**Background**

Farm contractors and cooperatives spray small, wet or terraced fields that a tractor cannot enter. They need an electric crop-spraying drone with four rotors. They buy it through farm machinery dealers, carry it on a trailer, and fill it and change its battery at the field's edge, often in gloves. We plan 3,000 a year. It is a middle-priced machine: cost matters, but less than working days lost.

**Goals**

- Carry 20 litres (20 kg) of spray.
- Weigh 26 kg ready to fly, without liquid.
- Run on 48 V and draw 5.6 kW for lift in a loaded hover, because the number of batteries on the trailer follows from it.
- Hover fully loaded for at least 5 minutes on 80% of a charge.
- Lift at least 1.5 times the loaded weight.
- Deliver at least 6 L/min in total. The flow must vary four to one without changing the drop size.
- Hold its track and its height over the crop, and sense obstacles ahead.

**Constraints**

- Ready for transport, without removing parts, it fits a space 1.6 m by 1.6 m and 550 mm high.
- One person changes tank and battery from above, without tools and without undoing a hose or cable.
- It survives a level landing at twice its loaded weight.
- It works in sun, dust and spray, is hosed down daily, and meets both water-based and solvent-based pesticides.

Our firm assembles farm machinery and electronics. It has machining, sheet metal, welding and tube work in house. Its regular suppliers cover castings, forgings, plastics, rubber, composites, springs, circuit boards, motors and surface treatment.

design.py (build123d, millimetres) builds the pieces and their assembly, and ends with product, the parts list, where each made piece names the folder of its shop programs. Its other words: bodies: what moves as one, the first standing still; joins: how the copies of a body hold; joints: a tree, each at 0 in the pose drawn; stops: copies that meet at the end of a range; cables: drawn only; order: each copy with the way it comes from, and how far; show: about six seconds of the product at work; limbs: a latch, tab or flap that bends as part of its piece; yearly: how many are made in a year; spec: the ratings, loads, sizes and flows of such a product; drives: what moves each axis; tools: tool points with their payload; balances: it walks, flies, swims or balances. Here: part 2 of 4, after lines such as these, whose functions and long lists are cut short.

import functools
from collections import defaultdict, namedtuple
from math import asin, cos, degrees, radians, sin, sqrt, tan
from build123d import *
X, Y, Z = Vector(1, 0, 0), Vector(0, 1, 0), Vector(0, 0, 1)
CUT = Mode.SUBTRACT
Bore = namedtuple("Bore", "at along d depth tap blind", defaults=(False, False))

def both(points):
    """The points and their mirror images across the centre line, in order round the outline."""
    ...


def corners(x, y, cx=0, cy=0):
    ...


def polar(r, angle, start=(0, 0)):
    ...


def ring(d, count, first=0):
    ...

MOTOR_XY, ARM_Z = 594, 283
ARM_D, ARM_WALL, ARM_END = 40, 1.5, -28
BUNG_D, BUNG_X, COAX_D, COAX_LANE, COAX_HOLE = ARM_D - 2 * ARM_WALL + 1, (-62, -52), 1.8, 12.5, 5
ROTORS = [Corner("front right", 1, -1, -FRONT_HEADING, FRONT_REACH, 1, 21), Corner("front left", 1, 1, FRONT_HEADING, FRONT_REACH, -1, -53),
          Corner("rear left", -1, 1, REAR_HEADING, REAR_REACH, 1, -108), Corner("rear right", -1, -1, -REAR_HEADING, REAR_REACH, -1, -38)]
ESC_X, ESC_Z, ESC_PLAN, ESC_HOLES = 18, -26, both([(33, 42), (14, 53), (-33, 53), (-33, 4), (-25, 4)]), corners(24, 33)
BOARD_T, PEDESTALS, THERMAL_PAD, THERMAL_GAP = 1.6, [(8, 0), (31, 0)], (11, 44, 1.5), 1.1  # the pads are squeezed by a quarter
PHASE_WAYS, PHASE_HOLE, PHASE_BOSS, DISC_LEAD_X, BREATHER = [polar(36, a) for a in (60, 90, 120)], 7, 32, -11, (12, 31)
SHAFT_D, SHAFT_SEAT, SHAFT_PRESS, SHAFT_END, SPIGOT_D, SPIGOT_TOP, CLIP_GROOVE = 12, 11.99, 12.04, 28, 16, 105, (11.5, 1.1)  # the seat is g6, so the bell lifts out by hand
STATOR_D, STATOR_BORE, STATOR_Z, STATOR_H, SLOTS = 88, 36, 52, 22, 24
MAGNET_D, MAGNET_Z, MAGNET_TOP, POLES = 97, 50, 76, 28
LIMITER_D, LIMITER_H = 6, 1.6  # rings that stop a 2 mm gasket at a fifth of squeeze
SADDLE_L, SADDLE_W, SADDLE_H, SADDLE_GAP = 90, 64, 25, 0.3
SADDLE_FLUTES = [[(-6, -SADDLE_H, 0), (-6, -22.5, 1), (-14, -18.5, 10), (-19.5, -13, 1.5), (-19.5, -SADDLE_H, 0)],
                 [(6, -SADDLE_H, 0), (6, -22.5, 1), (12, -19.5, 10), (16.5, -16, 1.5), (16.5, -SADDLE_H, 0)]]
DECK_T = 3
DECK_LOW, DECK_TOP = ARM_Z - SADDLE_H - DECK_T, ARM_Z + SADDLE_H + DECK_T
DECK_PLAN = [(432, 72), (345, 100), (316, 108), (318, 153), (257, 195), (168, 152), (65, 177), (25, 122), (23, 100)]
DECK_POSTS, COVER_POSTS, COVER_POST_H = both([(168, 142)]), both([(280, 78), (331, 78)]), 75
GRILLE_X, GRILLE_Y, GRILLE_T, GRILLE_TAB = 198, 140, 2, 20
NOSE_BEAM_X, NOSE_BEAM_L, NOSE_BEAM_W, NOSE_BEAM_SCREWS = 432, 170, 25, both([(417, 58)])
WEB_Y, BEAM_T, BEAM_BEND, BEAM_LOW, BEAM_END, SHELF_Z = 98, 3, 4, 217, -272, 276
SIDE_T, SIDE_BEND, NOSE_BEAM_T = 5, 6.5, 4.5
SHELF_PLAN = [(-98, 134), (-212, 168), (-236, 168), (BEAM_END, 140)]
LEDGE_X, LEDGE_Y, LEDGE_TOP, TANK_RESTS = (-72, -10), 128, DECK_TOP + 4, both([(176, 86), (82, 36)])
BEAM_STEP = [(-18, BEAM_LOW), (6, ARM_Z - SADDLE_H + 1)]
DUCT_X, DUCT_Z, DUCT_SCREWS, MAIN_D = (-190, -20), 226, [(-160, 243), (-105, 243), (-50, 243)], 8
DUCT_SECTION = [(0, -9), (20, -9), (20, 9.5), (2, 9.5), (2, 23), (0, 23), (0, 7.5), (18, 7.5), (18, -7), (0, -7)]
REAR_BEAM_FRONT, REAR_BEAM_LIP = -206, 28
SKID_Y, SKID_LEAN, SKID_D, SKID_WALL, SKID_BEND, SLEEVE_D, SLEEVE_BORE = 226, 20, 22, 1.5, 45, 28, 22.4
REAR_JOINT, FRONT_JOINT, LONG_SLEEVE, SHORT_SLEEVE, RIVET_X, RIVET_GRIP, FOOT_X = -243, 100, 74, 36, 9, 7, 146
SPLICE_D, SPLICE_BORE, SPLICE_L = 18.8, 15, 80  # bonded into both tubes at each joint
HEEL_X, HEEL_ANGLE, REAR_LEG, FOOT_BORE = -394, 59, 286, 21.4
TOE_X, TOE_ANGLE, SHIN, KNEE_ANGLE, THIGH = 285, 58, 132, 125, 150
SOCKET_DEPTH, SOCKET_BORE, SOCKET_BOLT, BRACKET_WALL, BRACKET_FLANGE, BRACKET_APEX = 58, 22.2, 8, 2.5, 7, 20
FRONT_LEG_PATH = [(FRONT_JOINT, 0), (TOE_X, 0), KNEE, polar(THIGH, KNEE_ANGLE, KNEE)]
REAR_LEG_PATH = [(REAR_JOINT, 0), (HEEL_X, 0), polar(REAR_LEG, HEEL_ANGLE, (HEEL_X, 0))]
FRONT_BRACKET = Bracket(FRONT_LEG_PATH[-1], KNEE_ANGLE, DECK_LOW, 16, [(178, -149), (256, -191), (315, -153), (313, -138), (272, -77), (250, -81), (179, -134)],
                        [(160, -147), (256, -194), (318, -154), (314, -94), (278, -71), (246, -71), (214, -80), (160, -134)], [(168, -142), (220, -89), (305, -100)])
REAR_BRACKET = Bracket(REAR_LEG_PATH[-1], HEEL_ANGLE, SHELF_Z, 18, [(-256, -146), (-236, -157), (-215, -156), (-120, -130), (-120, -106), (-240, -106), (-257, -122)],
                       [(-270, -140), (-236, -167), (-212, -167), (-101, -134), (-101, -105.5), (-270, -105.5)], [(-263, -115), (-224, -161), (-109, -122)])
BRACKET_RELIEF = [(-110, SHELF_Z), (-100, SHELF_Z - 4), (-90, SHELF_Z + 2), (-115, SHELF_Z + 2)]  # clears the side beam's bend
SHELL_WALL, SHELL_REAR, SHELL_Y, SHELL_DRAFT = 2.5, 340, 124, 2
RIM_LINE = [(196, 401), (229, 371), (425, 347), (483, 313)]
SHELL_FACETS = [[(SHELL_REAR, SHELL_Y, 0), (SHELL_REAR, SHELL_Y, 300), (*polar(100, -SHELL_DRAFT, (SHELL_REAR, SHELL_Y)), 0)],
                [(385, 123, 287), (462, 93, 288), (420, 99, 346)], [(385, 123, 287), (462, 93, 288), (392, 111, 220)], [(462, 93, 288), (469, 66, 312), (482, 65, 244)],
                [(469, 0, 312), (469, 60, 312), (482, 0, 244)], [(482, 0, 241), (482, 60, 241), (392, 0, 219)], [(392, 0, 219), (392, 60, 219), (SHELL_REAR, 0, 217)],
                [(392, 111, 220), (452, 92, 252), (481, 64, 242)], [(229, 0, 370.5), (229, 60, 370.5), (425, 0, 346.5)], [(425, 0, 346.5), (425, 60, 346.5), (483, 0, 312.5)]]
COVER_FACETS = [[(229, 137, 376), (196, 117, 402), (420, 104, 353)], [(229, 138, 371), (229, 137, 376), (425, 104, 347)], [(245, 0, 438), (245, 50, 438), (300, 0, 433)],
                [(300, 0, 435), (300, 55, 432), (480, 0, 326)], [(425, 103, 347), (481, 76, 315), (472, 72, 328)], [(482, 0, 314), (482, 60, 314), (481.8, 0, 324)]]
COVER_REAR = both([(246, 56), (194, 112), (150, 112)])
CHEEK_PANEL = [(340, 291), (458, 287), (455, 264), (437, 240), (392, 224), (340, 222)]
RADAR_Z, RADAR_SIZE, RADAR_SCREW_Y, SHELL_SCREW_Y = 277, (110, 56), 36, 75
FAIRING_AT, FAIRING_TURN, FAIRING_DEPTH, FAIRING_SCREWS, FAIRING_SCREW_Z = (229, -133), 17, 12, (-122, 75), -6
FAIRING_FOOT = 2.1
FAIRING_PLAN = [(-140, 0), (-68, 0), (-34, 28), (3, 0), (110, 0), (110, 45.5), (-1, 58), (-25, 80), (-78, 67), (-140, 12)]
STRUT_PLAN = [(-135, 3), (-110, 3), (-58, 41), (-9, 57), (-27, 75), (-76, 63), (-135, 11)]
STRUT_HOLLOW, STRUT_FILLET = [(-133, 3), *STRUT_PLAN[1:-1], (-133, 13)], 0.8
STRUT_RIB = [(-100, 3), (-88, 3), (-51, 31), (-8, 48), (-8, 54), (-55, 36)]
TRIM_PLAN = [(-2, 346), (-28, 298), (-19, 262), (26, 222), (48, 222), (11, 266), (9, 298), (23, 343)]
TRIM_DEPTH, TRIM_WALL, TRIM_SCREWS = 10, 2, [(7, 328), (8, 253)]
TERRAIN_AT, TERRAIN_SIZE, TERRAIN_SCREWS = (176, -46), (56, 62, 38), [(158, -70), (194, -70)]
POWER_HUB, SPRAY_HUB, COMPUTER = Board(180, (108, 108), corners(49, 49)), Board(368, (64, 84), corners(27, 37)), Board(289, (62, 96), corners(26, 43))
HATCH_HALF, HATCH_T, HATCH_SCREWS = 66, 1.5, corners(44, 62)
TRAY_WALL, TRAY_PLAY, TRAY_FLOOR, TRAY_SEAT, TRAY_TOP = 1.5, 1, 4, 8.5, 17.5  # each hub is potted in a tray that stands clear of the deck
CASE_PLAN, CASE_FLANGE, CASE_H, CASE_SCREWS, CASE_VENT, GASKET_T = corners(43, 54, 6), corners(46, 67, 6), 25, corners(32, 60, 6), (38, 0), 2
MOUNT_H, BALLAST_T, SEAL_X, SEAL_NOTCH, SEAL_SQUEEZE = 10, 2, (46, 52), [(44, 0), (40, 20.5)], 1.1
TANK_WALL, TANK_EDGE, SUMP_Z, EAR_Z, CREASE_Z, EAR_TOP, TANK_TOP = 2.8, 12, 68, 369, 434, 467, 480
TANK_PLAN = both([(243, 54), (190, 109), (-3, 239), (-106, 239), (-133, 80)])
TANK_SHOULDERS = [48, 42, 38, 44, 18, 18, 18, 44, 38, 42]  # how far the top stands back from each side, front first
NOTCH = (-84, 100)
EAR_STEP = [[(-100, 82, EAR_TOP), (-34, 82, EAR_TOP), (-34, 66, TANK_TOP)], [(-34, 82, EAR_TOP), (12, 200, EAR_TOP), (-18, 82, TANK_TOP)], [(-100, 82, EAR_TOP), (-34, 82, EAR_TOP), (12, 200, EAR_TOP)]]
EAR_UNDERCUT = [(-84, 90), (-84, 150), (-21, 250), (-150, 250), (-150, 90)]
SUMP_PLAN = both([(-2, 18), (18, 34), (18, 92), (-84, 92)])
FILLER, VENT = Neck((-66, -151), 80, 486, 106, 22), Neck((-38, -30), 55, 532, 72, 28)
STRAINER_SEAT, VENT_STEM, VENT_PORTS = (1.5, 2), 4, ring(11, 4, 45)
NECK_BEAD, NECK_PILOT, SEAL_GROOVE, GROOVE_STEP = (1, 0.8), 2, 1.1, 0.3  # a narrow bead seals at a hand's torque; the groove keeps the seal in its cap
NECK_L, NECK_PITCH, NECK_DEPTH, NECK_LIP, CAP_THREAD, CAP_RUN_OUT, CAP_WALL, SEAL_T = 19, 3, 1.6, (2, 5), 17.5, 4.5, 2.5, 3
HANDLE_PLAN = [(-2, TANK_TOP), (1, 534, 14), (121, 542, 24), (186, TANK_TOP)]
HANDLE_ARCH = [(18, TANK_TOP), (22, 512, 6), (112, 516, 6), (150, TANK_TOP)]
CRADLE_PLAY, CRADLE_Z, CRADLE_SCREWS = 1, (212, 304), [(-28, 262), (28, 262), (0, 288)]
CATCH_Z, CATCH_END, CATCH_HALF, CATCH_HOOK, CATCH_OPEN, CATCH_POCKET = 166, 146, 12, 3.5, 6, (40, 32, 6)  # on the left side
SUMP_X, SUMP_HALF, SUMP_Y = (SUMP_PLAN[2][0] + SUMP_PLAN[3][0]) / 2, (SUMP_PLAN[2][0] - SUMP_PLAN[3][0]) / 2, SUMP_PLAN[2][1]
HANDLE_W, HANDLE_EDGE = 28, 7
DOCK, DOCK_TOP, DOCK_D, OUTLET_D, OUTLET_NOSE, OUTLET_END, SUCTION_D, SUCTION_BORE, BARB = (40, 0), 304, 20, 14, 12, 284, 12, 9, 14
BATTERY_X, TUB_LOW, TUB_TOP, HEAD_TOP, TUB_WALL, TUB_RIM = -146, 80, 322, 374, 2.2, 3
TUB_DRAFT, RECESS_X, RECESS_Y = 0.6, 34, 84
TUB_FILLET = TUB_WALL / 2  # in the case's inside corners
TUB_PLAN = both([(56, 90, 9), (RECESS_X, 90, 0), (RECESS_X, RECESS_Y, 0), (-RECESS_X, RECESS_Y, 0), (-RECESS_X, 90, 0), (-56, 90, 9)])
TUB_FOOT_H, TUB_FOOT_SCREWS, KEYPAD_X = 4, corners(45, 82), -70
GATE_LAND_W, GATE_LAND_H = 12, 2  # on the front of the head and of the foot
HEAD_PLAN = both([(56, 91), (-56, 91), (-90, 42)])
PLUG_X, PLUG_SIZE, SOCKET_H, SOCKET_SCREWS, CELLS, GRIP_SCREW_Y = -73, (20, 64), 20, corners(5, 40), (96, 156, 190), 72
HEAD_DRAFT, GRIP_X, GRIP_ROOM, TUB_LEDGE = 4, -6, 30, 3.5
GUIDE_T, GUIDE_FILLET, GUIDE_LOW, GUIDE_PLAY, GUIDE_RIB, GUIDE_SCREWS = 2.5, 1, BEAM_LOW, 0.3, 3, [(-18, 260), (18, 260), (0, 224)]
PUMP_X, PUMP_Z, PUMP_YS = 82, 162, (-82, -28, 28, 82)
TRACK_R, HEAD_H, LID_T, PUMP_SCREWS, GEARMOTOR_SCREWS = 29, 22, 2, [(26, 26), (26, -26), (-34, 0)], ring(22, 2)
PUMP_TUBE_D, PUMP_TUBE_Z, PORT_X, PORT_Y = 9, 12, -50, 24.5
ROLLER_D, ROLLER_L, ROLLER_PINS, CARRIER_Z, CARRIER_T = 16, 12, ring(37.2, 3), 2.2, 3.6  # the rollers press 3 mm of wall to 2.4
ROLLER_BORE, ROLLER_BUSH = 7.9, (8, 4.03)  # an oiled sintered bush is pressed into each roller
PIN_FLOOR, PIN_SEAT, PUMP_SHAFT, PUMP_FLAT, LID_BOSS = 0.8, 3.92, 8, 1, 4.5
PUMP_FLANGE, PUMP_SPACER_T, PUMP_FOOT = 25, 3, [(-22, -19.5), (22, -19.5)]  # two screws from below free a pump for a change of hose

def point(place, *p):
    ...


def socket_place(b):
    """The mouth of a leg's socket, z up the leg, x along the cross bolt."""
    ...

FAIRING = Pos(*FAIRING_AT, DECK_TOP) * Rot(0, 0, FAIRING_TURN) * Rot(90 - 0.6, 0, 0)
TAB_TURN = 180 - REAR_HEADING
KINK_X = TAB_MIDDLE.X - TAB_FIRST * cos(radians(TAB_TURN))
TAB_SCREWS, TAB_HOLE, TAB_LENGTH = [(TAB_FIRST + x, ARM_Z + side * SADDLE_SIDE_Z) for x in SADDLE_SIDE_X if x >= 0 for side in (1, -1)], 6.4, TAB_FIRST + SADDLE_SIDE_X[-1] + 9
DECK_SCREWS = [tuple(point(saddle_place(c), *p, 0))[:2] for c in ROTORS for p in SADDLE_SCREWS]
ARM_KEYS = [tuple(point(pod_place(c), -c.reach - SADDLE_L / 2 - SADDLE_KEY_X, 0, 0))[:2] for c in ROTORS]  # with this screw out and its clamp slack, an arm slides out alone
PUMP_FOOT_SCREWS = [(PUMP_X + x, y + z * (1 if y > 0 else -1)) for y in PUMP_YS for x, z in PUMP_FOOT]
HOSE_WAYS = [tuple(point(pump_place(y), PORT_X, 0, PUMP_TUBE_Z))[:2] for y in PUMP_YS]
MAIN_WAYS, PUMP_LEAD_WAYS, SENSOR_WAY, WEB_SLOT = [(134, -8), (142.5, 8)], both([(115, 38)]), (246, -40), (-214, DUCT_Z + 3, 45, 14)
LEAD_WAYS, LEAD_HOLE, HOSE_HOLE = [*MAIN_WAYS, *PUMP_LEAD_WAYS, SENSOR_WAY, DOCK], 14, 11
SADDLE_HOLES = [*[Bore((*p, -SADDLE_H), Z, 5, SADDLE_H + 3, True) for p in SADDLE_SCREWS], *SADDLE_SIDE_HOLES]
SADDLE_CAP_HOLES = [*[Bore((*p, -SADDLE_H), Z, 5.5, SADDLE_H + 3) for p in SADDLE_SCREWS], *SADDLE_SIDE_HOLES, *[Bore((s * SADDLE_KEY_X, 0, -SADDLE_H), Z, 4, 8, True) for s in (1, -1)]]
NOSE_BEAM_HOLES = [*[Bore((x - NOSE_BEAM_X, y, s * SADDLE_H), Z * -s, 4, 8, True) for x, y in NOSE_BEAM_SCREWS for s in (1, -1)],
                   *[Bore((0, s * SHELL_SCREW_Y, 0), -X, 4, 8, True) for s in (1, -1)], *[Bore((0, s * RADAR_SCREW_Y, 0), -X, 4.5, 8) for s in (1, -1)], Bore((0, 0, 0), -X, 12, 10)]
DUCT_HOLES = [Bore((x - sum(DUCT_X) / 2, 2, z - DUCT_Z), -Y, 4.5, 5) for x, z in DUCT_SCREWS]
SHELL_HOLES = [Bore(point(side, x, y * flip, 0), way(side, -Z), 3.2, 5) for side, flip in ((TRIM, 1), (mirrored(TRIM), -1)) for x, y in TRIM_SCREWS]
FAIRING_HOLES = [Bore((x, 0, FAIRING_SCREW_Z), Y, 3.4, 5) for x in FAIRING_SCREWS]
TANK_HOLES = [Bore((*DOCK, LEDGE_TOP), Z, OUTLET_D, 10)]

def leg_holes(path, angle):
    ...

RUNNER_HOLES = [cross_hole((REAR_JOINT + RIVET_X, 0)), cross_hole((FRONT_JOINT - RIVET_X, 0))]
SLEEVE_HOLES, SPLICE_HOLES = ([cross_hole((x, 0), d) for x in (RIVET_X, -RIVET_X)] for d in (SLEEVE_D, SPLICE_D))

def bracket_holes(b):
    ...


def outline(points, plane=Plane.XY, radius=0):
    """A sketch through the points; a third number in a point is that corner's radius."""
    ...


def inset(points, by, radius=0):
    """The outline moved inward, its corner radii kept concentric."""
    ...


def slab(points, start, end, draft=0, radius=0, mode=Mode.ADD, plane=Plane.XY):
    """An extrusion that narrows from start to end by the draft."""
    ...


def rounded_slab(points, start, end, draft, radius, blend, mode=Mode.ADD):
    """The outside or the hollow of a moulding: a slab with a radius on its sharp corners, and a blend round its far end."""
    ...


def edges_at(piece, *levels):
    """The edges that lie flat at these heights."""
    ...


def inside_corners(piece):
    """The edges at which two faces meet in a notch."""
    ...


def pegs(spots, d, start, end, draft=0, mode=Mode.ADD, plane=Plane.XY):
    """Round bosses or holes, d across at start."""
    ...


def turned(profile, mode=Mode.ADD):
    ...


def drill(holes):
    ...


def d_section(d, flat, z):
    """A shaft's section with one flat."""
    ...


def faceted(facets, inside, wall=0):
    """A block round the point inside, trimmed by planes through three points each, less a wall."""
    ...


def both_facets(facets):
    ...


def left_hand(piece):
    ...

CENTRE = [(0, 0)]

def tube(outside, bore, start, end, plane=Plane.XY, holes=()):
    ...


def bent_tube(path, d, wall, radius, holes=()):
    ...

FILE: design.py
# Centre frame

def saddle(holes):
    with BuildPart() as block:
        slab(corners(SADDLE_W / 2, (SADDLE_H - SADDLE_GAP) / 2, 0, -(SADDLE_H + SADDLE_GAP) / 2), -SADDLE_L / 2, SADDLE_L / 2, radius=1, plane=Plane.YZ)
        pegs(CENTRE, ARM_D, -SADDLE_L, SADDLE_L, mode=CUT, plane=Plane.YZ)
        slab([(ARM_D / 2 + 1, 0), (-ARM_D / 2 - 1, 0), (-ARM_D / 2 + 1, -3), (ARM_D / 2 - 1, -3)], -SADDLE_L, SADDLE_L, mode=CUT, plane=Plane.YZ)  # lead-in
        for flute in SADDLE_FLUTES:
            slab(flute, -SADDLE_L, SADDLE_L, mode=CUT, plane=Plane.YZ)
        drill(holes)
    return block.part


def make_arm_saddle():
    return saddle(SADDLE_HOLES)


def make_saddle_cap():
    return saddle(SADDLE_CAP_HOLES)


def on_deck(board, spots=None):
    return [(board.x + x, y) for x, y in spots or board.holes]


LOWER_DECK_HOLES = [Bore((*p, DECK_T), -Z, 4.2, 6) for p in PUMP_FOOT_SCREWS]
FAIRING_BOLTS = both([tuple(point(FAIRING, *h.at))[:2] for h in FAIRING_HOLES])
UPPER_DECK_HOLES = [Bore((*p, DECK_T), -Z, 3, 6, True) for p in on_deck(COMPUTER) + on_deck(COMPUTER, CASE_SCREWS) + on_deck(POWER_HUB, HATCH_SCREWS) + FAIRING_BOLTS]


def deck(cut_holes, windows, drilled):
    with BuildPart() as plate:
        slab(both(DECK_PLAN), 0, DECK_T, radius=6)
        for spots, d in [(DECK_SCREWS + DECK_POSTS, 5.5), (NOSE_BEAM_SCREWS, 4.5), *cut_holes]:
            pegs(spots, d, 0, DECK_T, mode=CUT)
        for side in (1, -1):
            slab(corners(GRILLE_TAB / 2 + 0.1, GRILLE_T / 2 + 0.15, GRILLE_X, side * GRILLE_Y), 0, DECK_T, mode=CUT)
        for window in windows:
            slab(window, 0, DECK_T, radius=6, mode=CUT)
        drill(drilled)
    return plate.part


def make_lower_deck(drilled=LOWER_DECK_HOLES):
    return deck([(both(FRONT_BRACKET.screws[1:]), 5.5), (on_deck(POWER_HUB) + on_deck(SPRAY_HUB), 3.4), (TERRAIN_SCREWS, 4.5), (HOSE_WAYS, HOSE_HOLE), (LEAD_WAYS, LEAD_HOLE)], [], drilled)


def make_upper_deck(drilled=UPPER_DECK_HOLES):
    windows = [corners(28, 52, SPRAY_HUB.x + 7), corners(57.5, 57.5, POWER_HUB.x)]  # for the computer's leads, and for the power hub
    return deck([(COVER_POSTS + ARM_KEYS, 4.5), (TERRAIN_SCREWS, 9), ([DOCK], DOCK_D + 2)], windows, drilled)  # a key reaches the radar's screws


def make_hub_hatch():
    with BuildPart() as hatch:
        slab(corners(HATCH_HALF, HATCH_HALF), 0, HATCH_T, radius=8)
        pegs(HATCH_SCREWS, 3.5, 0, HATCH_T, mode=CUT)
    return hatch.part


def make_frame_grille():
    half, tab = 20, GRILLE_TAB / 2
    with BuildPart() as grille:
        slab(both([(half, SADDLE_H), (tab, SADDLE_H), (tab, SADDLE_H + DECK_T - 0.5), (-tab, SADDLE_H + DECK_T - 0.5), (-tab, SADDLE_H), (-half, SADDLE_H)]), 0, GRILLE_T)
        with BuildSketch():
            with GridLocations(11, 0, 3, 1):
                SlotOverall(38, 4, rotation=90)
        extrude(amount=GRILLE_T, mode=CUT)
    return grille.part


def make_nose_beam():
    with BuildPart() as beam:
        slab(both([(0, SADDLE_H), (-NOSE_BEAM_W, SADDLE_H), (-NOSE_BEAM_W, SADDLE_H - NOSE_BEAM_T), (-NOSE_BEAM_T, SADDLE_H - NOSE_BEAM_T)]), -NOSE_BEAM_L / 2, NOSE_BEAM_L / 2, plane=Plane.XZ)
        drill(NOSE_BEAM_HOLES)
    return beam.part


def angle_section(corner, a, b, t=BEAM_T, radius=BEAM_BEND):
    """A right-angle bend in sheet: its outer corner and the signed lengths of its two legs."""
    (u, v), du, dv = corner, t * (1 if a > 0 else -1), t * (1 if b > 0 else -1)
    return [(u, v, radius + t), (u + a, v, 0), (u + a, v + dv, 0), (u + du, v + dv, radius), (u + du, v + b, 0), (u, v + b, 0)]


BEND_OUT, SIDE_OUT = BEAM_BEND + BEAM_T, SIDE_BEND + SIDE_T
SHELF_TOP, TAB_LOW, TAB_TOP = SHELF_Z + SIDE_T, BEAM_STEP[1][1], ARM_Z + SADDLE_H - 1
WEB_HOLES = [Bore((x, -WEB_Y, z), -Y, 4, 8, True) for x, z in [*DUCT_SCREWS, *[(BATTERY_X + x, z) for x, z in GUIDE_SCREWS], *[(SUMP_X + x, z) for x, z in CRADLE_SCREWS]]]
SHELF_HOLES = [Bore((*p, SHELF_TOP), -Z, 5.5, SIDE_T + 3) for p in REAR_BRACKET.screws]
WEB_HEEL = [(BEAM_END, BEAM_LOW + 30), (BEAM_END + 24, BEAM_LOW)]
WEB_RELIEF = [(LEDGE_X[1] + 18, TAB_TOP), (LEDGE_X[1] + 7, TAB_TOP - 8, 8), (LEDGE_X[1], TAB_TOP - 8, 4)]
WEB_NOTCH = [(LEDGE_X[0], SHELF_TOP), (SHELF_PLAN[0][0] + 13, SHELF_TOP - SIDE_OUT - 4, 18), (SHELF_PLAN[0][0], SHELF_TOP - SIDE_OUT - 4, 3.8)]


@functools.cache
def make_side_beam_right():
    outer, shelf_x = -WEB_Y - SIDE_T, SHELF_PLAN[0][0]
    tab = Plane((KINK_X, outer, 0), (*polar(1, TAB_TURN), 0), (*polar(1, TAB_TURN - 90), 0))
    tip = polar(TAB_LENGTH, TAB_TURN, (KINK_X, outer))
    with BuildPart() as beam:
        slab([*WEB_HEEL, *BEAM_STEP, (KINK_X - 10, TAB_LOW), (KINK_X - 10, TAB_TOP), *WEB_RELIEF, (LEDGE_X[1], LEDGE_TOP - SIDE_OUT),
              (LEDGE_X[0], LEDGE_TOP - SIDE_OUT), *WEB_NOTCH, (shelf_x, SHELF_TOP - SIDE_OUT), (BEAM_END, SHELF_TOP - SIDE_OUT)], WEB_Y, WEB_Y + SIDE_T, plane=Plane.XZ)
        slab([(KINK_X - 10, outer), (KINK_X, outer, SIDE_OUT), tip, polar(SIDE_T, TAB_TURN + 90, tip), (KINK_X - SIDE_T * tan(radians(TAB_TURN / 2)), -WEB_Y, SIDE_BEND), (KINK_X - 10, -WEB_Y)], TAB_LOW, TAB_TOP)
        slab(angle_section((-WEB_Y, LEDGE_TOP), WEB_Y - LEDGE_Y, -13, SIDE_T, SIDE_BEND), *LEDGE_X, plane=Plane.YZ)  # ledge under the tank
        slab(angle_section((-WEB_Y, SHELF_TOP), -13, -13, SIDE_T, SIDE_BEND), BEAM_END, shelf_x, plane=Plane.YZ)
        slab([(BEAM_END, -WEB_Y - 12), (shelf_x, -WEB_Y - 12), *[(x, -y, 4) for x, y in SHELF_PLAN]], SHELF_Z, SHELF_TOP)
        pegs(TAB_SCREWS, TAB_HOLE, 0, -SIDE_T, mode=CUT, plane=tab)
        with BuildSketch(Plane.XZ.offset(WEB_Y)):
            with Locations(WEB_SLOT[:2]):
                SlotOverall(*WEB_SLOT[2:])
        extrude(amount=SIDE_T, mode=CUT)
        drill(WEB_HOLES + SHELF_HOLES)
    return beam.part


def make_side_beam_left():
    return left_hand(make_side_beam_right())


REAR_BEAM_PLAN = both([(REAR_BEAM_FRONT, SHELF_PLAN[1][1], 4), (*SHELF_PLAN[2], 4), (BEAM_END, SHELF_PLAN[3][1], 0)])
SOCKET_X = BATTERY_X + PLUG_X
REAR_BEAM_HOLES = [(both(REAR_BRACKET.screws[:2]), 5.5), ([(SOCKET_X, y) for y in (-20, 0, 20)], 12)]
REAR_BEAM_TAPS = [Bore((SOCKET_X + x, y, BEAM_T), -Z, 3, 6, True) for x, y in SOCKET_SCREWS]
REAR_BEAM_WINDOW = corners(11, 88, -249)


def make_rear_beam():
    half = SHELF_PLAN[3][1]
    with BuildPart() as beam:
        slab(REAR_BEAM_PLAN, 0, BEAM_T)
        slab(angle_section((BEAM_END - BEND_OUT, BEAM_T), 9, -REAR_BEAM_LIP), -half, half, plane=Plane.XZ)
        for spots, d in REAR_BEAM_HOLES:
            pegs(spots, d, 0, BEAM_T, mode=CUT)
        slab(REAR_BEAM_WINDOW, 0, BEAM_T, radius=8, mode=CUT)
        drill(REAR_BEAM_TAPS)
    return beam.part


def make_cable_duct():
    half = (DUCT_X[1] - DUCT_X[0]) / 2
    with BuildPart() as duct:
        slab(DUCT_SECTION, -half, half, plane=Plane.YZ)
        drill(DUCT_HOLES)
    return duct.part


# Skids

def make_front_leg():
    return bent_tube(FRONT_LEG_PATH, SKID_D, SKID_WALL, SKID_BEND, leg_holes(FRONT_LEG_PATH, KNEE_ANGLE))


def make_rear_leg():
    return bent_tube(REAR_LEG_PATH, SKID_D, SKID_WALL, SKID_BEND, leg_holes(REAR_LEG_PATH, HEEL_ANGLE))


def make_runner():
    return tube(SKID_D, SKID_D - 2 * SKID_WALL, REAR_JOINT, FRONT_JOINT, Plane.YZ, RUNNER_HOLES)


def make_long_sleeve():
    return tube(SLEEVE_D, SLEEVE_BORE, -LONG_SLEEVE / 2, LONG_SLEEVE / 2, Plane.YZ, SLEEVE_HOLES)


def make_short_sleeve():
    return tube(SLEEVE_D, SLEEVE_BORE, -SHORT_SLEEVE / 2, SHORT_SLEEVE / 2, Plane.YZ, SLEEVE_HOLES)


def make_skid_splice():
    return tube(SPLICE_D, SPLICE_BORE, -SPLICE_L / 2, SPLICE_L / 2, Plane.YZ, SPLICE_HOLES)


def make_skid_foot():
    return tube(SLEEVE_D, FOOT_BORE, -SHORT_SLEEVE / 2, SHORT_SLEEVE / 2, Plane.YZ)


def bracket_facets(b, plan, third, *levels):
    """Planes from the edges of a plan to a third point each, and level planes, in the socket's axes."""
    back = socket_place(b).inverse()
    edges = [(point(back, *plan[k - 1], b.z), point(back, *plan[k], b.z)) for k in range(len(plan))]
    return [*[[p, q, third(p, (q - p).cross(Z).normalized())] for p, q in edges], *[[point(back, x, y, b.z + z) for x, y in corners(50, 50)[:3]] for z in levels]]


def gusset(b, top, wall=0):
    flanks = bracket_facets(b, b.base, lambda p, out: out * BRACKET_APEX + Z * b.neck, top)
    return faceted([*flanks, [(x, y, b.neck) for x, y in corners(9, 9)[:3]]], (0, 0, SOCKET_DEPTH - 10), wall)


def bracket_pocket(b):
    return gusset(b, 9, BRACKET_WALL)


def bracket_relief():
    with BuildPart() as relief:
        slab(BRACKET_RELIEF, BEAM_END - 40, SHELF_PLAN[0][0] + 40, plane=Plane(socket_place(REAR_BRACKET).inverse() * Plane.YZ.location))
    return relief.part


def leg_bracket(b, cast):
    """A hollow faceted gusset round the leg's socket, with a flange under the frame. z runs up the leg."""
    middle = point(socket_place(b).inverse(), *(sum(p[k] for p in b.flange) / len(b.flange) for k in (0, 1)), b.z - 1)
    with BuildPart() as bracket:
        add(gusset(b, -1))
        add(faceted(bracket_facets(b, b.flange, lambda p, out: p - Z * 50 - out, 0, -BRACKET_FLANGE), middle))
        add(bracket_pocket(b), mode=CUT)
        if b is REAR_BRACKET:
            add(bracket_relief(), mode=CUT)
        turned([(0, 0), (SLEEVE_D / 2 - 0.3, 0), (SLEEVE_D / 2 + 0.1, b.neck), (SLEEVE_D / 2 + 0.6, b.neck + BRACKET_WALL), (SLEEVE_D / 2 - 0.5, SOCKET_DEPTH), (0, SOCKET_DEPTH)])
        if cast:
            pegs(CENTRE, SOCKET_BORE - 0.6, 0, SOCKET_DEPTH, 1.2, CUT)
        else:
            pegs(CENTRE, SOCKET_BORE, 0, SOCKET_DEPTH, mode=CUT)
            drill(bracket_holes(b))
    return bracket.part


def make_front_bracket_right(cast=False):
    return leg_bracket(FRONT_BRACKET, cast)


def make_front_bracket_left(cast=False):
    return left_hand(make_front_bracket_right(cast))


def make_rear_bracket_right(cast=False):
    return leg_bracket(REAR_BRACKET, cast)


def make_rear_bracket_left(cast=False):
    return left_hand(make_rear_bracket_right(cast))


# Nose

def shell_body(wall=0):
    return faceted([*both_facets(SHELL_FACETS), [(SHELL_REAR - 2 * wall, y, z) for y, z in corners(9, 9)[:3]]], (400, 0, ARM_Z), wall)


def make_nose_shell(drilled=SHELL_HOLES):
    wells, window = [(s * SHELL_SCREW_Y, ARM_Z) for s in (1, -1)], corners(RADAR_SIZE[0] / 2 + 0.3, RADAR_SIZE[1] / 2 + 0.3, 0, RADAR_Z)
    with BuildPart() as shell:
        add(shell_body())
        with BuildPart():  # raised panel on each cheek
            slab(CHEEK_PANEL, -SHELL_Y - 5, SHELL_Y + 5, plane=Plane.XZ)
            add(faceted(both_facets(SHELL_FACETS[:1]), (400, 0, ARM_Z), 0.2), mode=Mode.INTERSECT)
            add(faceted(both_facets(SHELL_FACETS[2:3]), (400, 0, ARM_Z), -1), mode=Mode.INTERSECT)
        with BuildPart():  # bezel round the radar
            slab(inset(window, -4, 4), 460, 490, 1.5, plane=Plane.YZ)
            add(faceted([SHELL_FACETS[4]], (400, 0, ARM_Z), -2), mode=Mode.INTERSECT)
        fillet([e for e in inside_corners(shell) if abs(e.center().Y) < SHELL_SCREW_Y], SHELL_WALL / 2)
        with BuildPart(mode=CUT) as hollow:
            add(shell_body(SHELL_WALL))
            pegs(wells, 15, 490, NOSE_BEAM_X, 1, CUT, Plane.YZ)
            fillet([e for e in hollow.edges() if e.center().X > SHELL_REAR and e.geom_type != GeomType.CIRCLE], SHELL_WALL / 2)
        pegs(wells, 10.8, 490, NOSE_BEAM_X + SHELL_WALL, 1, CUT, Plane.YZ)
        pegs(wells, 4.5, NOSE_BEAM_X + SHELL_WALL, NOSE_BEAM_X, 1, CUT, Plane.YZ)
        slab(inset(window, -0.6, 4), 490, 460, 1, mode=CUT, plane=Plane.YZ)
        drill(drilled)
    return shell.part


def cover_body(wall=0):
    return faceted(both_facets(COVER_FACETS), (320, 0, 380), wall)


RIM_END = Vector(*RIM_LINE[-1]) * 3 - Vector(*RIM_LINE[-2]) * 2
UNDER_COVER = [(-100, RIM_LINE[0][1]), *RIM_LINE[:-1], (RIM_END.X, RIM_END.Y), (RIM_END.X, 0), (-100, 0)]


def make_nose_cover():
    seat = DECK_TOP + COVER_POST_H
    with BuildPart() as cover:
        add(cover_body())
        with BuildPart(mode=CUT) as hollow:
            add(cover_body(1.5 * SHELL_WALL))
            offset(amount=SHELL_WALL / 2, kind=Kind.ARC)  # rounds the corners between the facets
            pegs(COVER_POSTS, 15, seat + 55, seat, 1, CUT)
            fillet([e for e in hollow.faces().filter_by(GeomType.CONE).edges() if e.geom_type == GeomType.ELLIPSE], SHELL_WALL / 2)
        slab(UNDER_COVER, -400, 400, mode=CUT, plane=Plane.XZ)
        slab([*COVER_REAR[:2], (194, 400), (-100, 400), (-100, -400), (194, -400), *COVER_REAR[-2:]], 300, 500, mode=CUT)
        pegs(COVER_POSTS, 10.8, seat + 55, seat + SHELL_WALL, 1, CUT)
        fillet(edges_at(cover, seat + SHELL_WALL), 0.5)
        pegs(COVER_POSTS, 4.5, seat + SHELL_WALL, seat, 1, CUT)
    return cover.part


def make_fairing_right(drilled=FAIRING_HOLES):
    with BuildPart() as fairing:
        slab(FAIRING_PLAN, 0, FAIRING_DEPTH, 1)
        slab(STRUT_PLAN, FAIRING_DEPTH, FAIRING_DEPTH + 5, 40)
        fillet([e for e in inside_corners(fairing) if e in edges_at(fairing, FAIRING_DEPTH)], STRUT_FILLET)
        slab(STRUT_RIB, FAIRING_DEPTH, FAIRING_DEPTH + 1, 40)
        rounded_slab(inset(FAIRING_PLAN, SHELL_WALL), 0, FAIRING_DEPTH - SHELL_WALL, 1, 2, SHELL_WALL / 2, CUT)
        slab(inset(STRUT_HOLLOW, 1), FAIRING_DEPTH - SHELL_WALL, FAIRING_DEPTH + 5 - SHELL_WALL, 40, mode=CUT)
        fillet(edges_at(fairing, FAIRING_DEPTH + 5 - SHELL_WALL), SHELL_WALL / 2)
        for x in FAIRING_SCREWS:
            slab(corners(8, FAIRING_FOOT / 2, x, FAIRING_FOOT / 2), 0, 2 * FAIRING_SCREW_Z, 0.6)  # foot
        for x in (FAIRING_SCREWS[1] - 6, FAIRING_SCREWS[1] + 6):  # gussets; the tank backs the other foot
            loft([outline(corners(w, h, x, h + 0.5), Plane.XY.offset(z)) for w, h, z in ((1.1, 11, FAIRING_DEPTH - 2), (0.8, 1.2, 2 * FAIRING_SCREW_Z + 0.5))], ruled=True)
        fillet(ShapeList(e for e in inside_corners(fairing) if e.center().X > 0).sort_by(SortBy.LENGTH)[-4:], SHELL_WALL / 4)
        drill(drilled)
    return fairing.part


def make_fairing_left(drilled=FAIRING_HOLES):
    return left_hand(make_fairing_right(drilled))


def make_cheek_trim_right():
    with BuildPart() as trim:
        slab(TRIM_PLAN, 0, TRIM_DEPTH, 20)
        rounded_slab(inset(TRIM_PLAN, 2.1), 0, TRIM_DEPTH - TRIM_WALL, 20, TRIM_WALL, TRIM_WALL / 2, CUT)
        pegs(TRIM_SCREWS, 6.6, TRIM_DEPTH - 1, 0, 1)
        fillet(inside_corners(trim), TRIM_WALL / 4)
        pegs(TRIM_SCREWS, 2.35, 0, TRIM_DEPTH - TRIM_WALL, 0.6, CUT)
    return trim.part


def make_cheek_trim_left():
    return left_hand(make_cheek_trim_right())


def seal_notch():
    with BuildPart() as notch:
        slab([*SEAL_NOTCH, *[(-y, z) for y, z in SEAL_NOTCH[::-1]]], SEAL_X[0] - 5, SEAL_X[1] + 40, plane=Plane.YZ)
    return notch.part


def case_room():
    with BuildPart() as room:
        slab(inset(CASE_PLAN, 2, 6), 0, CASE_H - 2, 2.5)
        add(seal_notch())
    return room.part


def make_computer_case():
    with BuildPart() as case:
        slab(CASE_FLANGE, 0, 3, 3, 8)
        slab(CASE_PLAN, 3, CASE_H, 2.5, 6)
        add(case_room(), mode=CUT)
        for k in range(-5, 6):
            slab(corners(30, 1.2, 0, 9 * k), CASE_H, CASE_H + 4, 3.5)
        pegs(CASE_SCREWS, 3.7, 3, 0, 3, CUT)
        pegs([CASE_VENT], 4, CASE_H, CASE_H - 2, 3, CUT)  # the barometer breathes through a membrane
    return case.part


def make_ballast_plate():
    """With it the computer rides on its gel mounts at 18 Hz, half the rotors' speed"""
    with BuildPart() as plate:
        slab(board_plan(COMPUTER), 0, BALLAST_T, radius=3)
        pegs(COMPUTER.holes, 3.4, 0, BALLAST_T, mode=CUT)
    return plate.part


def make_case_gasket():
    with BuildPart() as gasket:
        slab(CASE_FLANGE, 0, GASKET_T, radius=8)
        slab(inset(CASE_PLAN, 2, 6), 0, GASKET_T, mode=CUT)
        pegs(CASE_SCREWS, LIMITER_D, 0, GASKET_T, mode=CUT)
    return gasket.part

# Tank

@functools.cache
def tank_body():
    sides = [(Vector(*TANK_PLAN[k - 1], CREASE_Z), Vector(*TANK_PLAN[k], CREASE_Z)) for k in range(len(TANK_PLAN))]
    shoulders = [[p, q, p + Z.cross(q - p).normalized() * back + Z * (TANK_TOP - CREASE_Z)] for (p, q), back in zip(sides, TANK_SHOULDERS)]
    with BuildPart() as body:
        slab(TANK_PLAN, LEDGE_TOP, TANK_TOP)
        add(faceted(shoulders, (0, 0, EAR_Z)), mode=Mode.INTERSECT)
        slab(both([NOTCH, (-150, NOTCH[1])]), LEDGE_TOP, TANK_TOP, mode=CUT)  # the battery passes between the ears
        for side in (1, -1):
            slab([(x, side * y) for x, y in EAR_UNDERCUT], LEDGE_TOP, EAR_Z, mode=CUT)
            add(faceted([[(x, side * y, z) for x, y, z in facet] for facet in EAR_STEP], (-100, side * 150, TANK_TOP)), mode=CUT)
        slab(SUMP_PLAN, SUMP_Z, LEDGE_TOP)
        fillet(body.edges(), TANK_EDGE)
    return body.part


@functools.cache
def tank_skin(wall=0):
    wide, high, deep = CATCH_POCKET
    with BuildPart() as skin:
        add(tank_body())
        if wall:
            offset(amount=-wall)
        for neck in (FILLER, VENT):
            pegs([neck.at], neck.d - 2 * wall, CREASE_Z - 15, neck.top - NECK_L - wall)
        pegs([VENT.at], VENT.d + 8 - wall, TANK_TOP - wall, TANK_TOP + 5, 45)
        with BuildPart(mode=CUT) as pocket:  # for the catch
            slab(corners(wide / 2 + wall, high / 2 + wall, SUMP_X, CATCH_Z + high / 2), -SUMP_Y - deep - wall, deep + wall - SUMP_Y, radius=8 + wall, plane=Plane.XZ)
            fillet(pocket.edges().group_by(Axis.Y)[0], 2.5 + wall)
    return skin.part


def neck_bore(neck):
    return neck.d - 14


def neck_opening(neck):
    return neck_bore(neck) + 2 * NECK_PILOT + 0.2


def make_tank():
    with BuildPart() as tank:
        add(tank_skin())
        add(tank_skin(TANK_WALL), mode=CUT)
        for neck in (FILLER, VENT):
            pegs([neck.at], neck_opening(neck), neck.top, neck.top - NECK_L - 2 * TANK_WALL, mode=CUT)
        drill(TANK_HOLES)
    return tank.part


def threaded_neck(neck):
    r, bore, (step, lip), (wide, deep), (bead, proud) = neck.d / 2, neck_bore(neck) / 2, NECK_LIP, STRAINER_SEAT, NECK_BEAD
    pilot = [(bore, -NECK_L - NECK_PILOT), (bore + NECK_PILOT, -NECK_L - NECK_PILOT), (bore + NECK_PILOT, -NECK_L)]
    with BuildPart() as collar:  # spin-welded on
        turned([*pilot, (r, -NECK_L), (r, -lip), (r - step, -lip), (r - step, 0), (r - step - bead, 0), (r - step - bead, -proud), (bore + wide, -proud), (bore + wide, -deep), (bore, -deep)])
    return collar.part


def make_filler_neck():
    return threaded_neck(FILLER)


def make_vent_neck():
    return threaded_neck(VENT)


def make_tank_guide():
    """A channel that the sump's side slides down."""
    (low, top), half = CRADLE_Z, SUMP_HALF + CRADLE_PLAY
    upright = lambda x, w: corners(w / 2, (top - low) / 2, x, (top + low) / 2)
    with BuildPart() as guide:
        slab(upright(0, 2 * (half + GUIDE_T)), 0, GUIDE_T)
        for side in (1, -1):
            slab(upright(side * (half + GUIDE_T / 2), GUIDE_T), GUIDE_T, 24, 0.6)
            slab(upright(side * 16, 2), GUIDE_T, WEB_Y - SUMP_Y - CRADLE_PLAY, 0.6)
        fillet(inside_corners(guide), GUIDE_FILLET)
        pegs(CRADLE_SCREWS, 4.5, 0, GUIDE_T, mode=CUT)
    return guide.part


def make_tank_catch():
    """The left guide, with a tongue that snaps into the sump and is pulled outward to free it"""
    face, tip = CATCH_Z + 0.5, WEB_Y - SUMP_Y + CATCH_HOOK
    with BuildPart() as catch:
        add(make_tank_guide())
        slab([(CATCH_HALF, CRADLE_Z[0], 0), (-CATCH_HALF, CRADLE_Z[0], 0), (-CATCH_HALF, CATCH_END, 6), (CATCH_HALF, CATCH_END, 6)], 0, GUIDE_T)
        for x in (-9, 0, 9):
            loft([outline(corners(w, h, x, start + h), Plane.XY.offset(z)) for w, h, start, z in ((1.4, 9, face, GUIDE_T), (1.3, 1, face + 0.1, tip))], ruled=True)
        fillet(inside_corners(catch), GUIDE_FILLET)
    return catch.part


def handle_body(wall=0, foot=0):
    """The arch, with its legs run on below the tank's top by foot."""
    half, below = HANDLE_W / 2 - wall, TANK_TOP - 40
    (rear, *crown, front), (inner_rear, *arch, inner_front) = HANDLE_PLAN, HANDLE_ARCH
    leg = lambda end, top: (end[0] + (top[0] - end[0]) * (below - end[1]) / (top[1] - end[1]), below, 0)
    side = [leg(rear, crown[0]), *crown, leg(front, crown[-1]), leg(inner_front, arch[-1]), *arch[::-1], leg(inner_rear, arch[0])]
    with BuildPart() as body:
        slab(inset(side, wall), -half, half, plane=Plane.XZ)
        fillet([e for e in body.edges() if e.center().Z > below + wall + 1 and abs(e.center().Y) > 1], HANDLE_EDGE - wall)
        split(bisect_by=Plane.XY.offset(TANK_TOP - foot))
    return body.part


def make_tank_handle():
    """A closed hollow grip; the weld seals both its feet."""
    with BuildPart() as handle:  # welded on
        add(handle_body())
        add(handle_body(TANK_WALL), mode=CUT)
    return handle.part


def seal_d(neck):
    return neck.d - 2 * (NECK_DEPTH - SEAL_GROOVE) - 0.4


def screw_cap(neck, moulded, hole=0):
    """z = 0 is the inside of the top."""
    r, skirt, ribs = neck.d / 2, CAP_WALL - neck.cap_h, round(neck.d / 3.5)
    with BuildPart() as cap:
        turned([(0, CAP_WALL), (neck.cap_d / 2 - 1.5, CAP_WALL, 4), (neck.cap_d / 2 - 0.8, skirt), (neck.cap_d / 2 - 2.8, skirt), (neck.cap_d / 2 - 3.6, 0),
                (r + 2.85, 0), (r + 2.62, -CAP_THREAD), (r - NECK_DEPTH + 0.23, -CAP_THREAD), (r - NECK_DEPTH, 0), (0, 0)])
        pegs(ring(neck.cap_d - 3.6, ribs), 3.6, skirt, skirt + 12, 2)
        if hole:
            pegs(CENTRE, hole, 0, CAP_WALL, mode=CUT)
            pegs(VENT_PORTS, 2.5, 0, CAP_WALL, mode=CUT)
        if not moulded:
            pegs(CENTRE, neck.d, -CAP_THREAD, -CAP_RUN_OUT, mode=CUT)
            pegs(CENTRE, seal_d(neck) + 0.4, -SEAL_T - GROOVE_STEP, -GROOVE_STEP, mode=CUT)
    return cap.part


def make_filler_cap(moulded=False):
    return screw_cap(FILLER, moulded)


def make_vent_cap(moulded=False):
    return screw_cap(VENT, moulded, VENT_STEM)


def make_filler_seal():
    return tube(seal_d(FILLER), neck_bore(FILLER), 0, SEAL_T)


def make_vent_seal():
    return tube(seal_d(VENT), neck_bore(VENT), 0, SEAL_T)


# Battery

def make_battery_tub():
    under = TUB_TOP - TUB_RIM
    with BuildPart() as tub:
        slab(TUB_PLAN, TUB_TOP, TUB_LOW, TUB_DRAFT)
        fillet([e for e in tub.edges() if e.length > TUB_TOP - TUB_LOW and abs(e.center().X) < RECESS_X + TUB_WALL], TUB_FILLET)  # along the recesses
        slab(inset(HEAD_PLAN, -TUB_LEDGE, 9), under, TUB_TOP)
        fillet(tub.faces().filter_by(Plane.XY).filter_by_position(Axis.Z, under - 1, under + 1)[0].inner_wires().edges(), TUB_FILLET)
        rounded_slab(inset(TUB_PLAN, TUB_WALL), TUB_TOP, TUB_LOW + TUB_WALL, TUB_DRAFT, 1.5, TUB_FILLET, CUT)
        pegs(TUB_FOOT_SCREWS, 7.2, TUB_LOW + 1, TUB_LOW + 11, 1)
        pegs(TUB_FOOT_SCREWS, 2.4, TUB_LOW, TUB_LOW + 9, 0.6, CUT)
        pegs(both([(0, 88)]), 1.6, TUB_TOP, TUB_TOP + 2, 3)  # pips that locate the head
        slab(corners(PLUG_SIZE[0] / 2 - 2, PLUG_SIZE[1] / 2 - 2, PLUG_X), under, TUB_TOP, radius=2, mode=CUT)
    return tub.part


def gate_land(x, z, way):
    """An upright patch on a leaning wall, where the gate is trimmed flush."""
    slab(corners(TUB_WALL, GATE_LAND_W / 2, x - TUB_WALL), z, z + way * GATE_LAND_H, 1)


def make_battery_foot():
    """The pack stands on it, and its chamfer finds the guides."""
    rim = inset(TUB_PLAN, (TUB_TOP - TUB_LOW) * tan(radians(TUB_DRAFT)))
    with BuildPart() as foot:
        slab(rim, TUB_LOW, TUB_LOW - TUB_FOOT_H, 45)
        gate_land(foot.part.bounding_box().max.X, TUB_LOW, -1)
        slab(corners(45, 73), TUB_LOW - TUB_FOOT_H, TUB_LOW, 5, 8, CUT)
        pegs(TUB_FOOT_SCREWS, 6.2, TUB_LOW - TUB_FOOT_H, TUB_LOW - 1.6, 2, CUT)
        pegs(TUB_FOOT_SCREWS, 3.2, TUB_LOW - 1.6, TUB_LOW, mode=CUT)
    return foot.part


def make_battery_head():
    pocket, floor, bosses = corners(46, 54, GRIP_X), HEAD_TOP - GRIP_ROOM, both([(GRIP_X, GRIP_SCREW_Y)])
    with BuildPart() as head:
        slab(HEAD_PLAN, TUB_TOP, HEAD_TOP, HEAD_DRAFT, 9)
        gate_land(HEAD_PLAN[0][0], TUB_TOP, 1)
        with BuildPart(mode=CUT):
            slab(inset(HEAD_PLAN, TUB_WALL, 9), TUB_TOP, HEAD_TOP - TUB_WALL, HEAD_DRAFT)
            slab(inset(pocket, -TUB_WALL, 10), HEAD_TOP, floor - TUB_WALL, 8, mode=CUT)
            pegs(bosses, 9, HEAD_TOP, HEAD_TOP - 13, 1, CUT)
        slab(pocket, HEAD_TOP, floor, 8, 10, CUT)  # room for the fingers
        fillet(edges_at(head, HEAD_TOP - TUB_WALL, floor), TUB_FILLET)
        fillet(edges_at(head, HEAD_TOP, floor - TUB_WALL), TUB_FILLET + TUB_WALL)
        pegs(bosses, 3.5, HEAD_TOP, HEAD_TOP - 11.5, 0.6, CUT)
        pegs([(KEYPAD_X, 4)], 8, HEAD_TOP, HEAD_TOP - TUB_WALL, mode=CUT)  # for the lead of the keypad
    return head.part


def head_side(z, out=0):
    return HEAD_PLAN[0][1] - (z - TUB_TOP) * tan(radians(HEAD_DRAFT)) + out


GRIP_INSIDE = [(s * head_side(z, 0.2), z) for s, z in ((1, TUB_TOP), (1, HEAD_TOP), (-1, HEAD_TOP), (-1, TUB_TOP))]
GRIP_SIDE = [(GRIP_X - 34, 350), (GRIP_X - 28, HEAD_TOP + 3), (GRIP_X + 28, HEAD_TOP + 3), (GRIP_X + 30, 361)]


def make_battery_handle():
    top, low = HEAD_TOP + 3, 345
    with BuildPart() as handle:
        slab(GRIP_SIDE, -100, 100, plane=Plane.XZ)
        slab([(head_side(low, 3), low), (head_side(top, 3), top, 3), (-head_side(top, 3), top, 3), (-head_side(low, 3), low)], -60, 60, mode=Mode.INTERSECT, plane=Plane.YZ)
        slab(GRIP_INSIDE, -60, 60, mode=CUT, plane=Plane.YZ)
        for side in (1, -1):
            slab(both([(GRIP_X + side * 15, 44, 8), (GRIP_X + side * 40, 70, 0)]), HEAD_TOP, top, mode=CUT)
        for x in (-13.5, -4.5, 4.5, 13.5):  # ribs under the grip
            loft([outline(corners(w, half, GRIP_X + x), Plane.XY.offset(z), 0.9) for w, half, z in ((1.3, 52, HEAD_TOP), (1.1, 44, HEAD_TOP - 8))], ruled=True)
        fillet(inside_corners(handle), TUB_FILLET)
        pegs(both([(GRIP_X, GRIP_SCREW_Y)]), 4.5, HEAD_TOP, top, mode=CUT)
    return handle.part


LATCH_Z, LATCH_OPEN, LATCH_HOOK, LATCH_TAB = (SHELF_TOP + 3, 346), 5, 6.2, 8


def make_battery_guide():
    """Two ribs follow the taper of the pack's recess. The latch holds square, and a thumb pushes it outward."""
    seat, root, tip, catch = TUB_TOP - TUB_RIM, *LATCH_Z, TUB_TOP + 0.4
    taper = lambda z: (TUB_TOP - z) * tan(radians(TUB_DRAFT)) - GUIDE_PLAY
    reach = lambda z: (z, WEB_Y - RECESS_Y + taper(z))
    with BuildPart() as guide:
        for side in (1, -1):
            flank = [(side * (RECESS_X + 0.1 + taper(z)), z) for z in (GUIDE_LOW, seat)]
            slab([*flank, *[(x - side * GUIDE_RIB, z) for x, z in flank[::-1]]], GUIDE_T, 16, 0.6)
        slab([reach(GUIDE_LOW - 1), reach(seat - 9), (seat, WEB_Y - TUB_PLAN[0][1] + 1), (seat, 20), (GUIDE_LOW - 1, 20)], -40, 40, mode=CUT, plane=Plane.YZ)
        outer_flanks = guide.faces().sort_by(Axis.X)[::len(guide.faces()) - 1]
        fillet([e for e in outer_flanks.edges() if e.center().Z > GUIDE_T + 1 and e.center().Y > GUIDE_LOW + 1], TUB_FILLET)  # clear of the pack's fillets
        half = [(RECESS_X + 2, GUIDE_LOW, 0), (RECESS_X + 2, seat, 0), (16, seat, 0), (16, root, 1.5), (12, root, 1.5), (12, tip, 0)]
        slab([*half, *[(-x, *rest) for x, *rest in reversed(half)]], 0, GUIDE_T)
        slab([(catch, GUIDE_T), (catch + 0.05, LATCH_HOOK), (catch + 1.5, LATCH_HOOK), (catch + 12, GUIDE_T)], -11, 11, plane=Plane.YZ)
        slab(corners(12, GUIDE_T / 2, 0, tip - GUIDE_T / 2), 0, -LATCH_TAB, 1)
        fillet([e for e in inside_corners(guide) if e.length > 20], GUIDE_FILLET)
        pegs(GUIDE_SCREWS, 4.5, 0, GUIDE_T, mode=CUT)
    return guide.part


# Pumps

PUMP_TOP = DECK_LOW - PUMP_SPACER_T - PUMP_Z
PUMP_WEB = [(28, PUMP_TOP - 9, 0), (28, 68, 0), (39, 58, 4), (39, -33, 8), (-39, -33, 8), (-39, 58, 4), (-28, 68, 0), (-28, PUMP_TOP - 9, 0)]
PUMP_WEB_HOLES = [(CENTRE, PUMP_SHAFT + 2), (GEARMOTOR_SCREWS, 3.4)]
PUMP_BRACKET_TAPS = [*[Bore((s * x, y, 0), -Z, 3, 6, True) for x, y in PUMP_SCREWS for s in (1, -1)], *[Bore((x, PUMP_TOP, z), -Y, 3, 6, True) for x, z in PUMP_FOOT]]


def make_pump_bracket():
    with BuildPart() as bracket:
        slab(PUMP_WEB, -BEAM_T, 0)
        slab(angle_section((PUMP_TOP, 0), -10, -PUMP_FLANGE), -PUMP_WEB[0][0], PUMP_WEB[0][0], plane=Plane.YZ)
        for spots, d in PUMP_WEB_HOLES:
            pegs(spots, d, -BEAM_T, 0, mode=CUT)
        drill(PUMP_BRACKET_TAPS)
    return bracket.part


def make_pump_spacer():
    with BuildPart() as spacer:  # holds the bracket down clear of the saddle screws
        slab(corners(PUMP_WEB[0][0], 5.5), 0, PUMP_SPACER_T, radius=2)
        pegs([(x, 0) for x, _ in PUMP_FOOT], 3.6, 0, PUMP_SPACER_T, mode=CUT)
    return spacer.part


PUMP_POCKET = both([(TRACK_R + 0.1, TRACK_R + 0.1, TRACK_R), (-34, TRACK_R + 0.1, 0)])


def make_pump_head():
    r = PUMP_TUBE_D / 2
    with BuildPart() as head:
        slab(inset(PUMP_POCKET, -3), 0, HEAD_H, 0.6)
        slab(PUMP_POCKET, HEAD_H, 2, 0.6, mode=CUT)
        pegs(PUMP_SCREWS[:2], 11, 0, HEAD_H, 0.6)
        pegs(PUMP_SCREWS[2:], 9, 0, HEAD_H, 0.6)
        for y in (PORT_Y, -PORT_Y):
            slab([(y - r - 0.1, HEAD_H), (y - r + 0.05, PUMP_TUBE_Z - r, 4), (y + r - 0.05, PUMP_TUBE_Z - r, 4), (y + r + 0.1, HEAD_H)], -40, -32, mode=CUT, plane=Plane.YZ)
        pegs(PUMP_SCREWS, 3.8, HEAD_H, 0, 0.6, CUT)
        pegs(CENTRE, PUMP_SHAFT + 2, 0, 2, mode=CUT)
        pegs(GEARMOTOR_SCREWS, 6.2, 0, 2, mode=CUT)
    return head.part


def make_pump_lid():
    with BuildPart() as lid:
        slab(inset(PUMP_POCKET, -2.8), 0, LID_T)
        pegs(PUMP_SCREWS[:2], 10.6, 0, LID_T)
        pegs(PUMP_SCREWS[2:], 8.6, 0, LID_T)
        pegs(PUMP_SCREWS, 7.6, LID_T, LID_BOSS, 2)
        pegs(PUMP_SCREWS, 3.4, 0, LID_BOSS, mode=CUT)
    return lid.part


def make_roller_carrier():
    with BuildPart() as carrier:
        slab([(*polar(r, 120 * k + a), round_) for k in range(3) for r, a, round_ in ((24, -14, 4), (24, 14, 4), (10, 60, 8))], 0, CARRIER_T)
        pegs(CENTRE, PUMP_SHAFT + 5, CARRIER_T, PUMP_TUBE_Z - CARRIER_Z - 0.1, 1)
        extrude(d_section(PUMP_SHAFT + 0.25, PUMP_FLAT, 0), PUMP_TUBE_Z, taper=0.6, mode=CUT)
        pegs(ROLLER_PINS, PIN_SEAT, PIN_FLOOR, CARRIER_T, mode=CUT)
    return carrier.part


def make_pump_roller():
    return tube(ROLLER_D, ROLLER_BORE, 0, ROLLER_L)


# Circuit boards

# Where the leads land on each board, in the board's own axes
ESC_LEADS = {"plus": (-9, -28), "minus": (3, -28), "bus": (-17, 26), "disc": (-29.5, -22), **{f"phase {k}": (1.5, 15 * (k - 1)) for k in range(len(PHASE_WAYS))}}
HUB_LEADS = {**{pole: (x - POWER_HUB.x, y) for pole, (x, y) in zip(("plus", "minus"), MAIN_WAYS)}, "battery": (-44, 24), "computer": (47, 10), "spray": (47, -10),
             **{f"{c.name} {lead}": (c.sx * x, c.sy * y) for c in ROTORS for lead, x, y in (("plus", 28, 27), ("minus", 28, 37), ("bus", 34, 48))}}
SPRAY_LEADS = {"hub": (-25, -10), "level": (-25, 12), **{f"pump {k}": (x, y) for k, (x, y) in enumerate(((-12, -27), (-12, -9), (-12, 9), (-12, 27)), 1)}}
COMPUTER_LEADS = {"hub": (14, 4), "forward": (0, 4), "terrain": (-14, 4), **{f"{name} {side}": (side * y, COAX_D) for name, y in (("RTK", 33), ("link", 25)) for side in (1, -1)}}  # along its front edge: y and diameter
MAIN_HOLE, WIRE_HOLE = 5.6, 3.5  # for 16 and 6 mm2


def board_plan(board):
    return corners(board.size[0] / 2, board.size[1] / 2)


def bare_board(plan, holes, *wire_holes):
    with BuildPart() as board:
        slab(plan, 0, BOARD_T)
        for spots, d in ((holes, 3.2), *wire_holes):
            pegs(spots, d, 0, BOARD_T, mode=CUT)
    return board.part


COMPUTER_Z = DECK_TOP + MOUNT_H + BALLAST_T + LIMITER_H
LEAD_Z, HUB_Z = COMPUTER_Z + BOARD_T + 2, DECK_LOW + DECK_T + TRAY_SEAT


def make_lead_seal():
    """A comb in the case's front wall. The plugged leads are laid into its slits from above, and the case wedges it shut"""
    (foot, _), (half, top), level = *SEAL_NOTCH, LEAD_Z - DECK_TOP - LIMITER_H
    with BuildPart() as seal:
        slab([(side * (y + SEAL_SQUEEZE), z) for side in (1, -1) for y, z in ((foot, 0), (half, top + SEAL_SQUEEZE))[::side]], 0, SEAL_X[1] - SEAL_X[0])
        for y, d in COMPUTER_LEADS.values():
            pegs([(y, level)], d - 0.2, 0, SEAL_X[1] - SEAL_X[0], mode=CUT)
            slab(corners(0.05, 5, y, level + 5), 0, SEAL_X[1] - SEAL_X[0], mode=CUT)
    return seal.part


def tray(board, leads=()):
    with BuildPart() as piece:
        rounded_slab(inset(board_plan(board), -TRAY_PLAY - TRAY_WALL), TRAY_TOP, TRAY_FLOOR, 1, 2 * TRAY_WALL, 1.5 * TRAY_WALL)
        rounded_slab(inset(board_plan(board), -TRAY_PLAY), TRAY_TOP, TRAY_FLOOR + TRAY_WALL, 1, TRAY_WALL, TRAY_WALL / 2, CUT)
        for end in (0, TRAY_SEAT):
            pegs(board.holes, 7, TRAY_FLOOR + 1, end, 1)
        fillet(inside_corners(piece), TRAY_WALL / 2)
        pegs(board.holes, 2.9, TRAY_SEAT, TRAY_SEAT + BOARD_T, 1)
        pegs(board.holes, 2.4, 0, TRAY_SEAT - 1.3, 0.6, CUT)
        for lead in leads:
            pegs([lead], MAIN_D, TRAY_FLOOR, TRAY_FLOOR + TRAY_WALL, mode=CUT)
    return piece.part


def potting(board, leads=()):
    with BuildPart() as resin:
        slab(inset(board_plan(board), -TRAY_PLAY - 0.5, 0.5), TRAY_FLOOR + TRAY_WALL, TRAY_TOP - 0.5)
        add(tray(board, leads), mode=CUT)
        pegs(board.holes, 4, 0, TRAY_SEAT, mode=CUT)
        slab(board_plan(board), TRAY_SEAT, TRAY_SEAT + BOARD_T, mode=CUT)
        for lead in leads:
            pegs([lead], MAIN_D, TRAY_FLOOR, TRAY_SEAT, mode=CUT)
    return resin.part


MAIN_LEADS = [HUB_LEADS["plus"], HUB_LEADS["minus"]]


def make_power_tray():
    return tray(POWER_HUB, MAIN_LEADS)


def make_spray_tray():
    return tray(SPRAY_HUB)


def make_speed_controller():
    return bare_board(ESC_PLAN, ESC_HOLES, ([at for lead, at in ESC_LEADS.items() if lead not in ("bus", "disc")], WIRE_HOLE))


def make_power_hub():
    poles = ("plus", "minus")
    return bare_board(board_plan(POWER_HUB), POWER_HUB.holes, ([HUB_LEADS[pole] for pole in poles], MAIN_HOLE), ([HUB_LEADS[f"{c.name} {pole}"] for c in ROTORS for pole in poles], WIRE_HOLE))


def make_spray_hub():
    return bare_board(board_plan(SPRAY_HUB), SPRAY_HUB.holes)


def make_flight_computer():
    return bare_board(board_plan(COMPUTER), COMPUTER.holes)


# Bought parts

def make_stator():
    with BuildPart() as stator:
        with BuildSketch(Plane.XY.offset(STATOR_Z)):
            with PolarLocations(STATOR_D / 2 - 1, SLOTS):
                Rectangle(2.5, 9.4)
            with PolarLocations(STATOR_D / 2 - 9, SLOTS):
                Rectangle(15, 4)
            Circle(STATOR_D / 2 - 15)
            Circle(STATOR_D / 2, mode=Mode.INTERSECT)
            Circle(STATOR_BORE / 2 + 0.03, mode=CUT)
        extrude(amount=STATOR_H)
        with BuildSketch(Plane.XY.offset(STATOR_Z - 4)):  # coils
            with PolarLocations(STATOR_D / 2 - 8.5, SLOTS):
                Rectangle(11, 7)
        extrude(amount=STATOR_H + 8)
    return stator.part


def make_magnet_ring():
    with BuildPart() as magnets:
        with BuildSketch(Plane.XY.offset(MAGNET_Z)):
            Circle(MAGNET_D / 2 - 0.03)
            Circle(MAGNET_D / 2 - 1.8, mode=CUT)
            with PolarLocations(STATOR_D / 2 + 1.8, POLES):
                Rectangle(2.6, 8)
        extrude(amount=MAGNET_TOP - MAGNET_Z)
    return magnets.part


def solid_of(profile):
    with BuildPart() as piece:
        turned(profile)
    return piece.part


def make_circlip():
    with BuildPart() as clip:
        pegs([(-0.4, 0)], 15, 0, 1)
        pegs(both([(7.4, 2.4)]), 3.6, 0, 1)
        pegs(CENTRE, CLIP_GROOVE[0], 0, 1, mode=CUT)
        slab(corners(5, 0.8, 8), 0, 1, mode=CUT)
    return clip.part
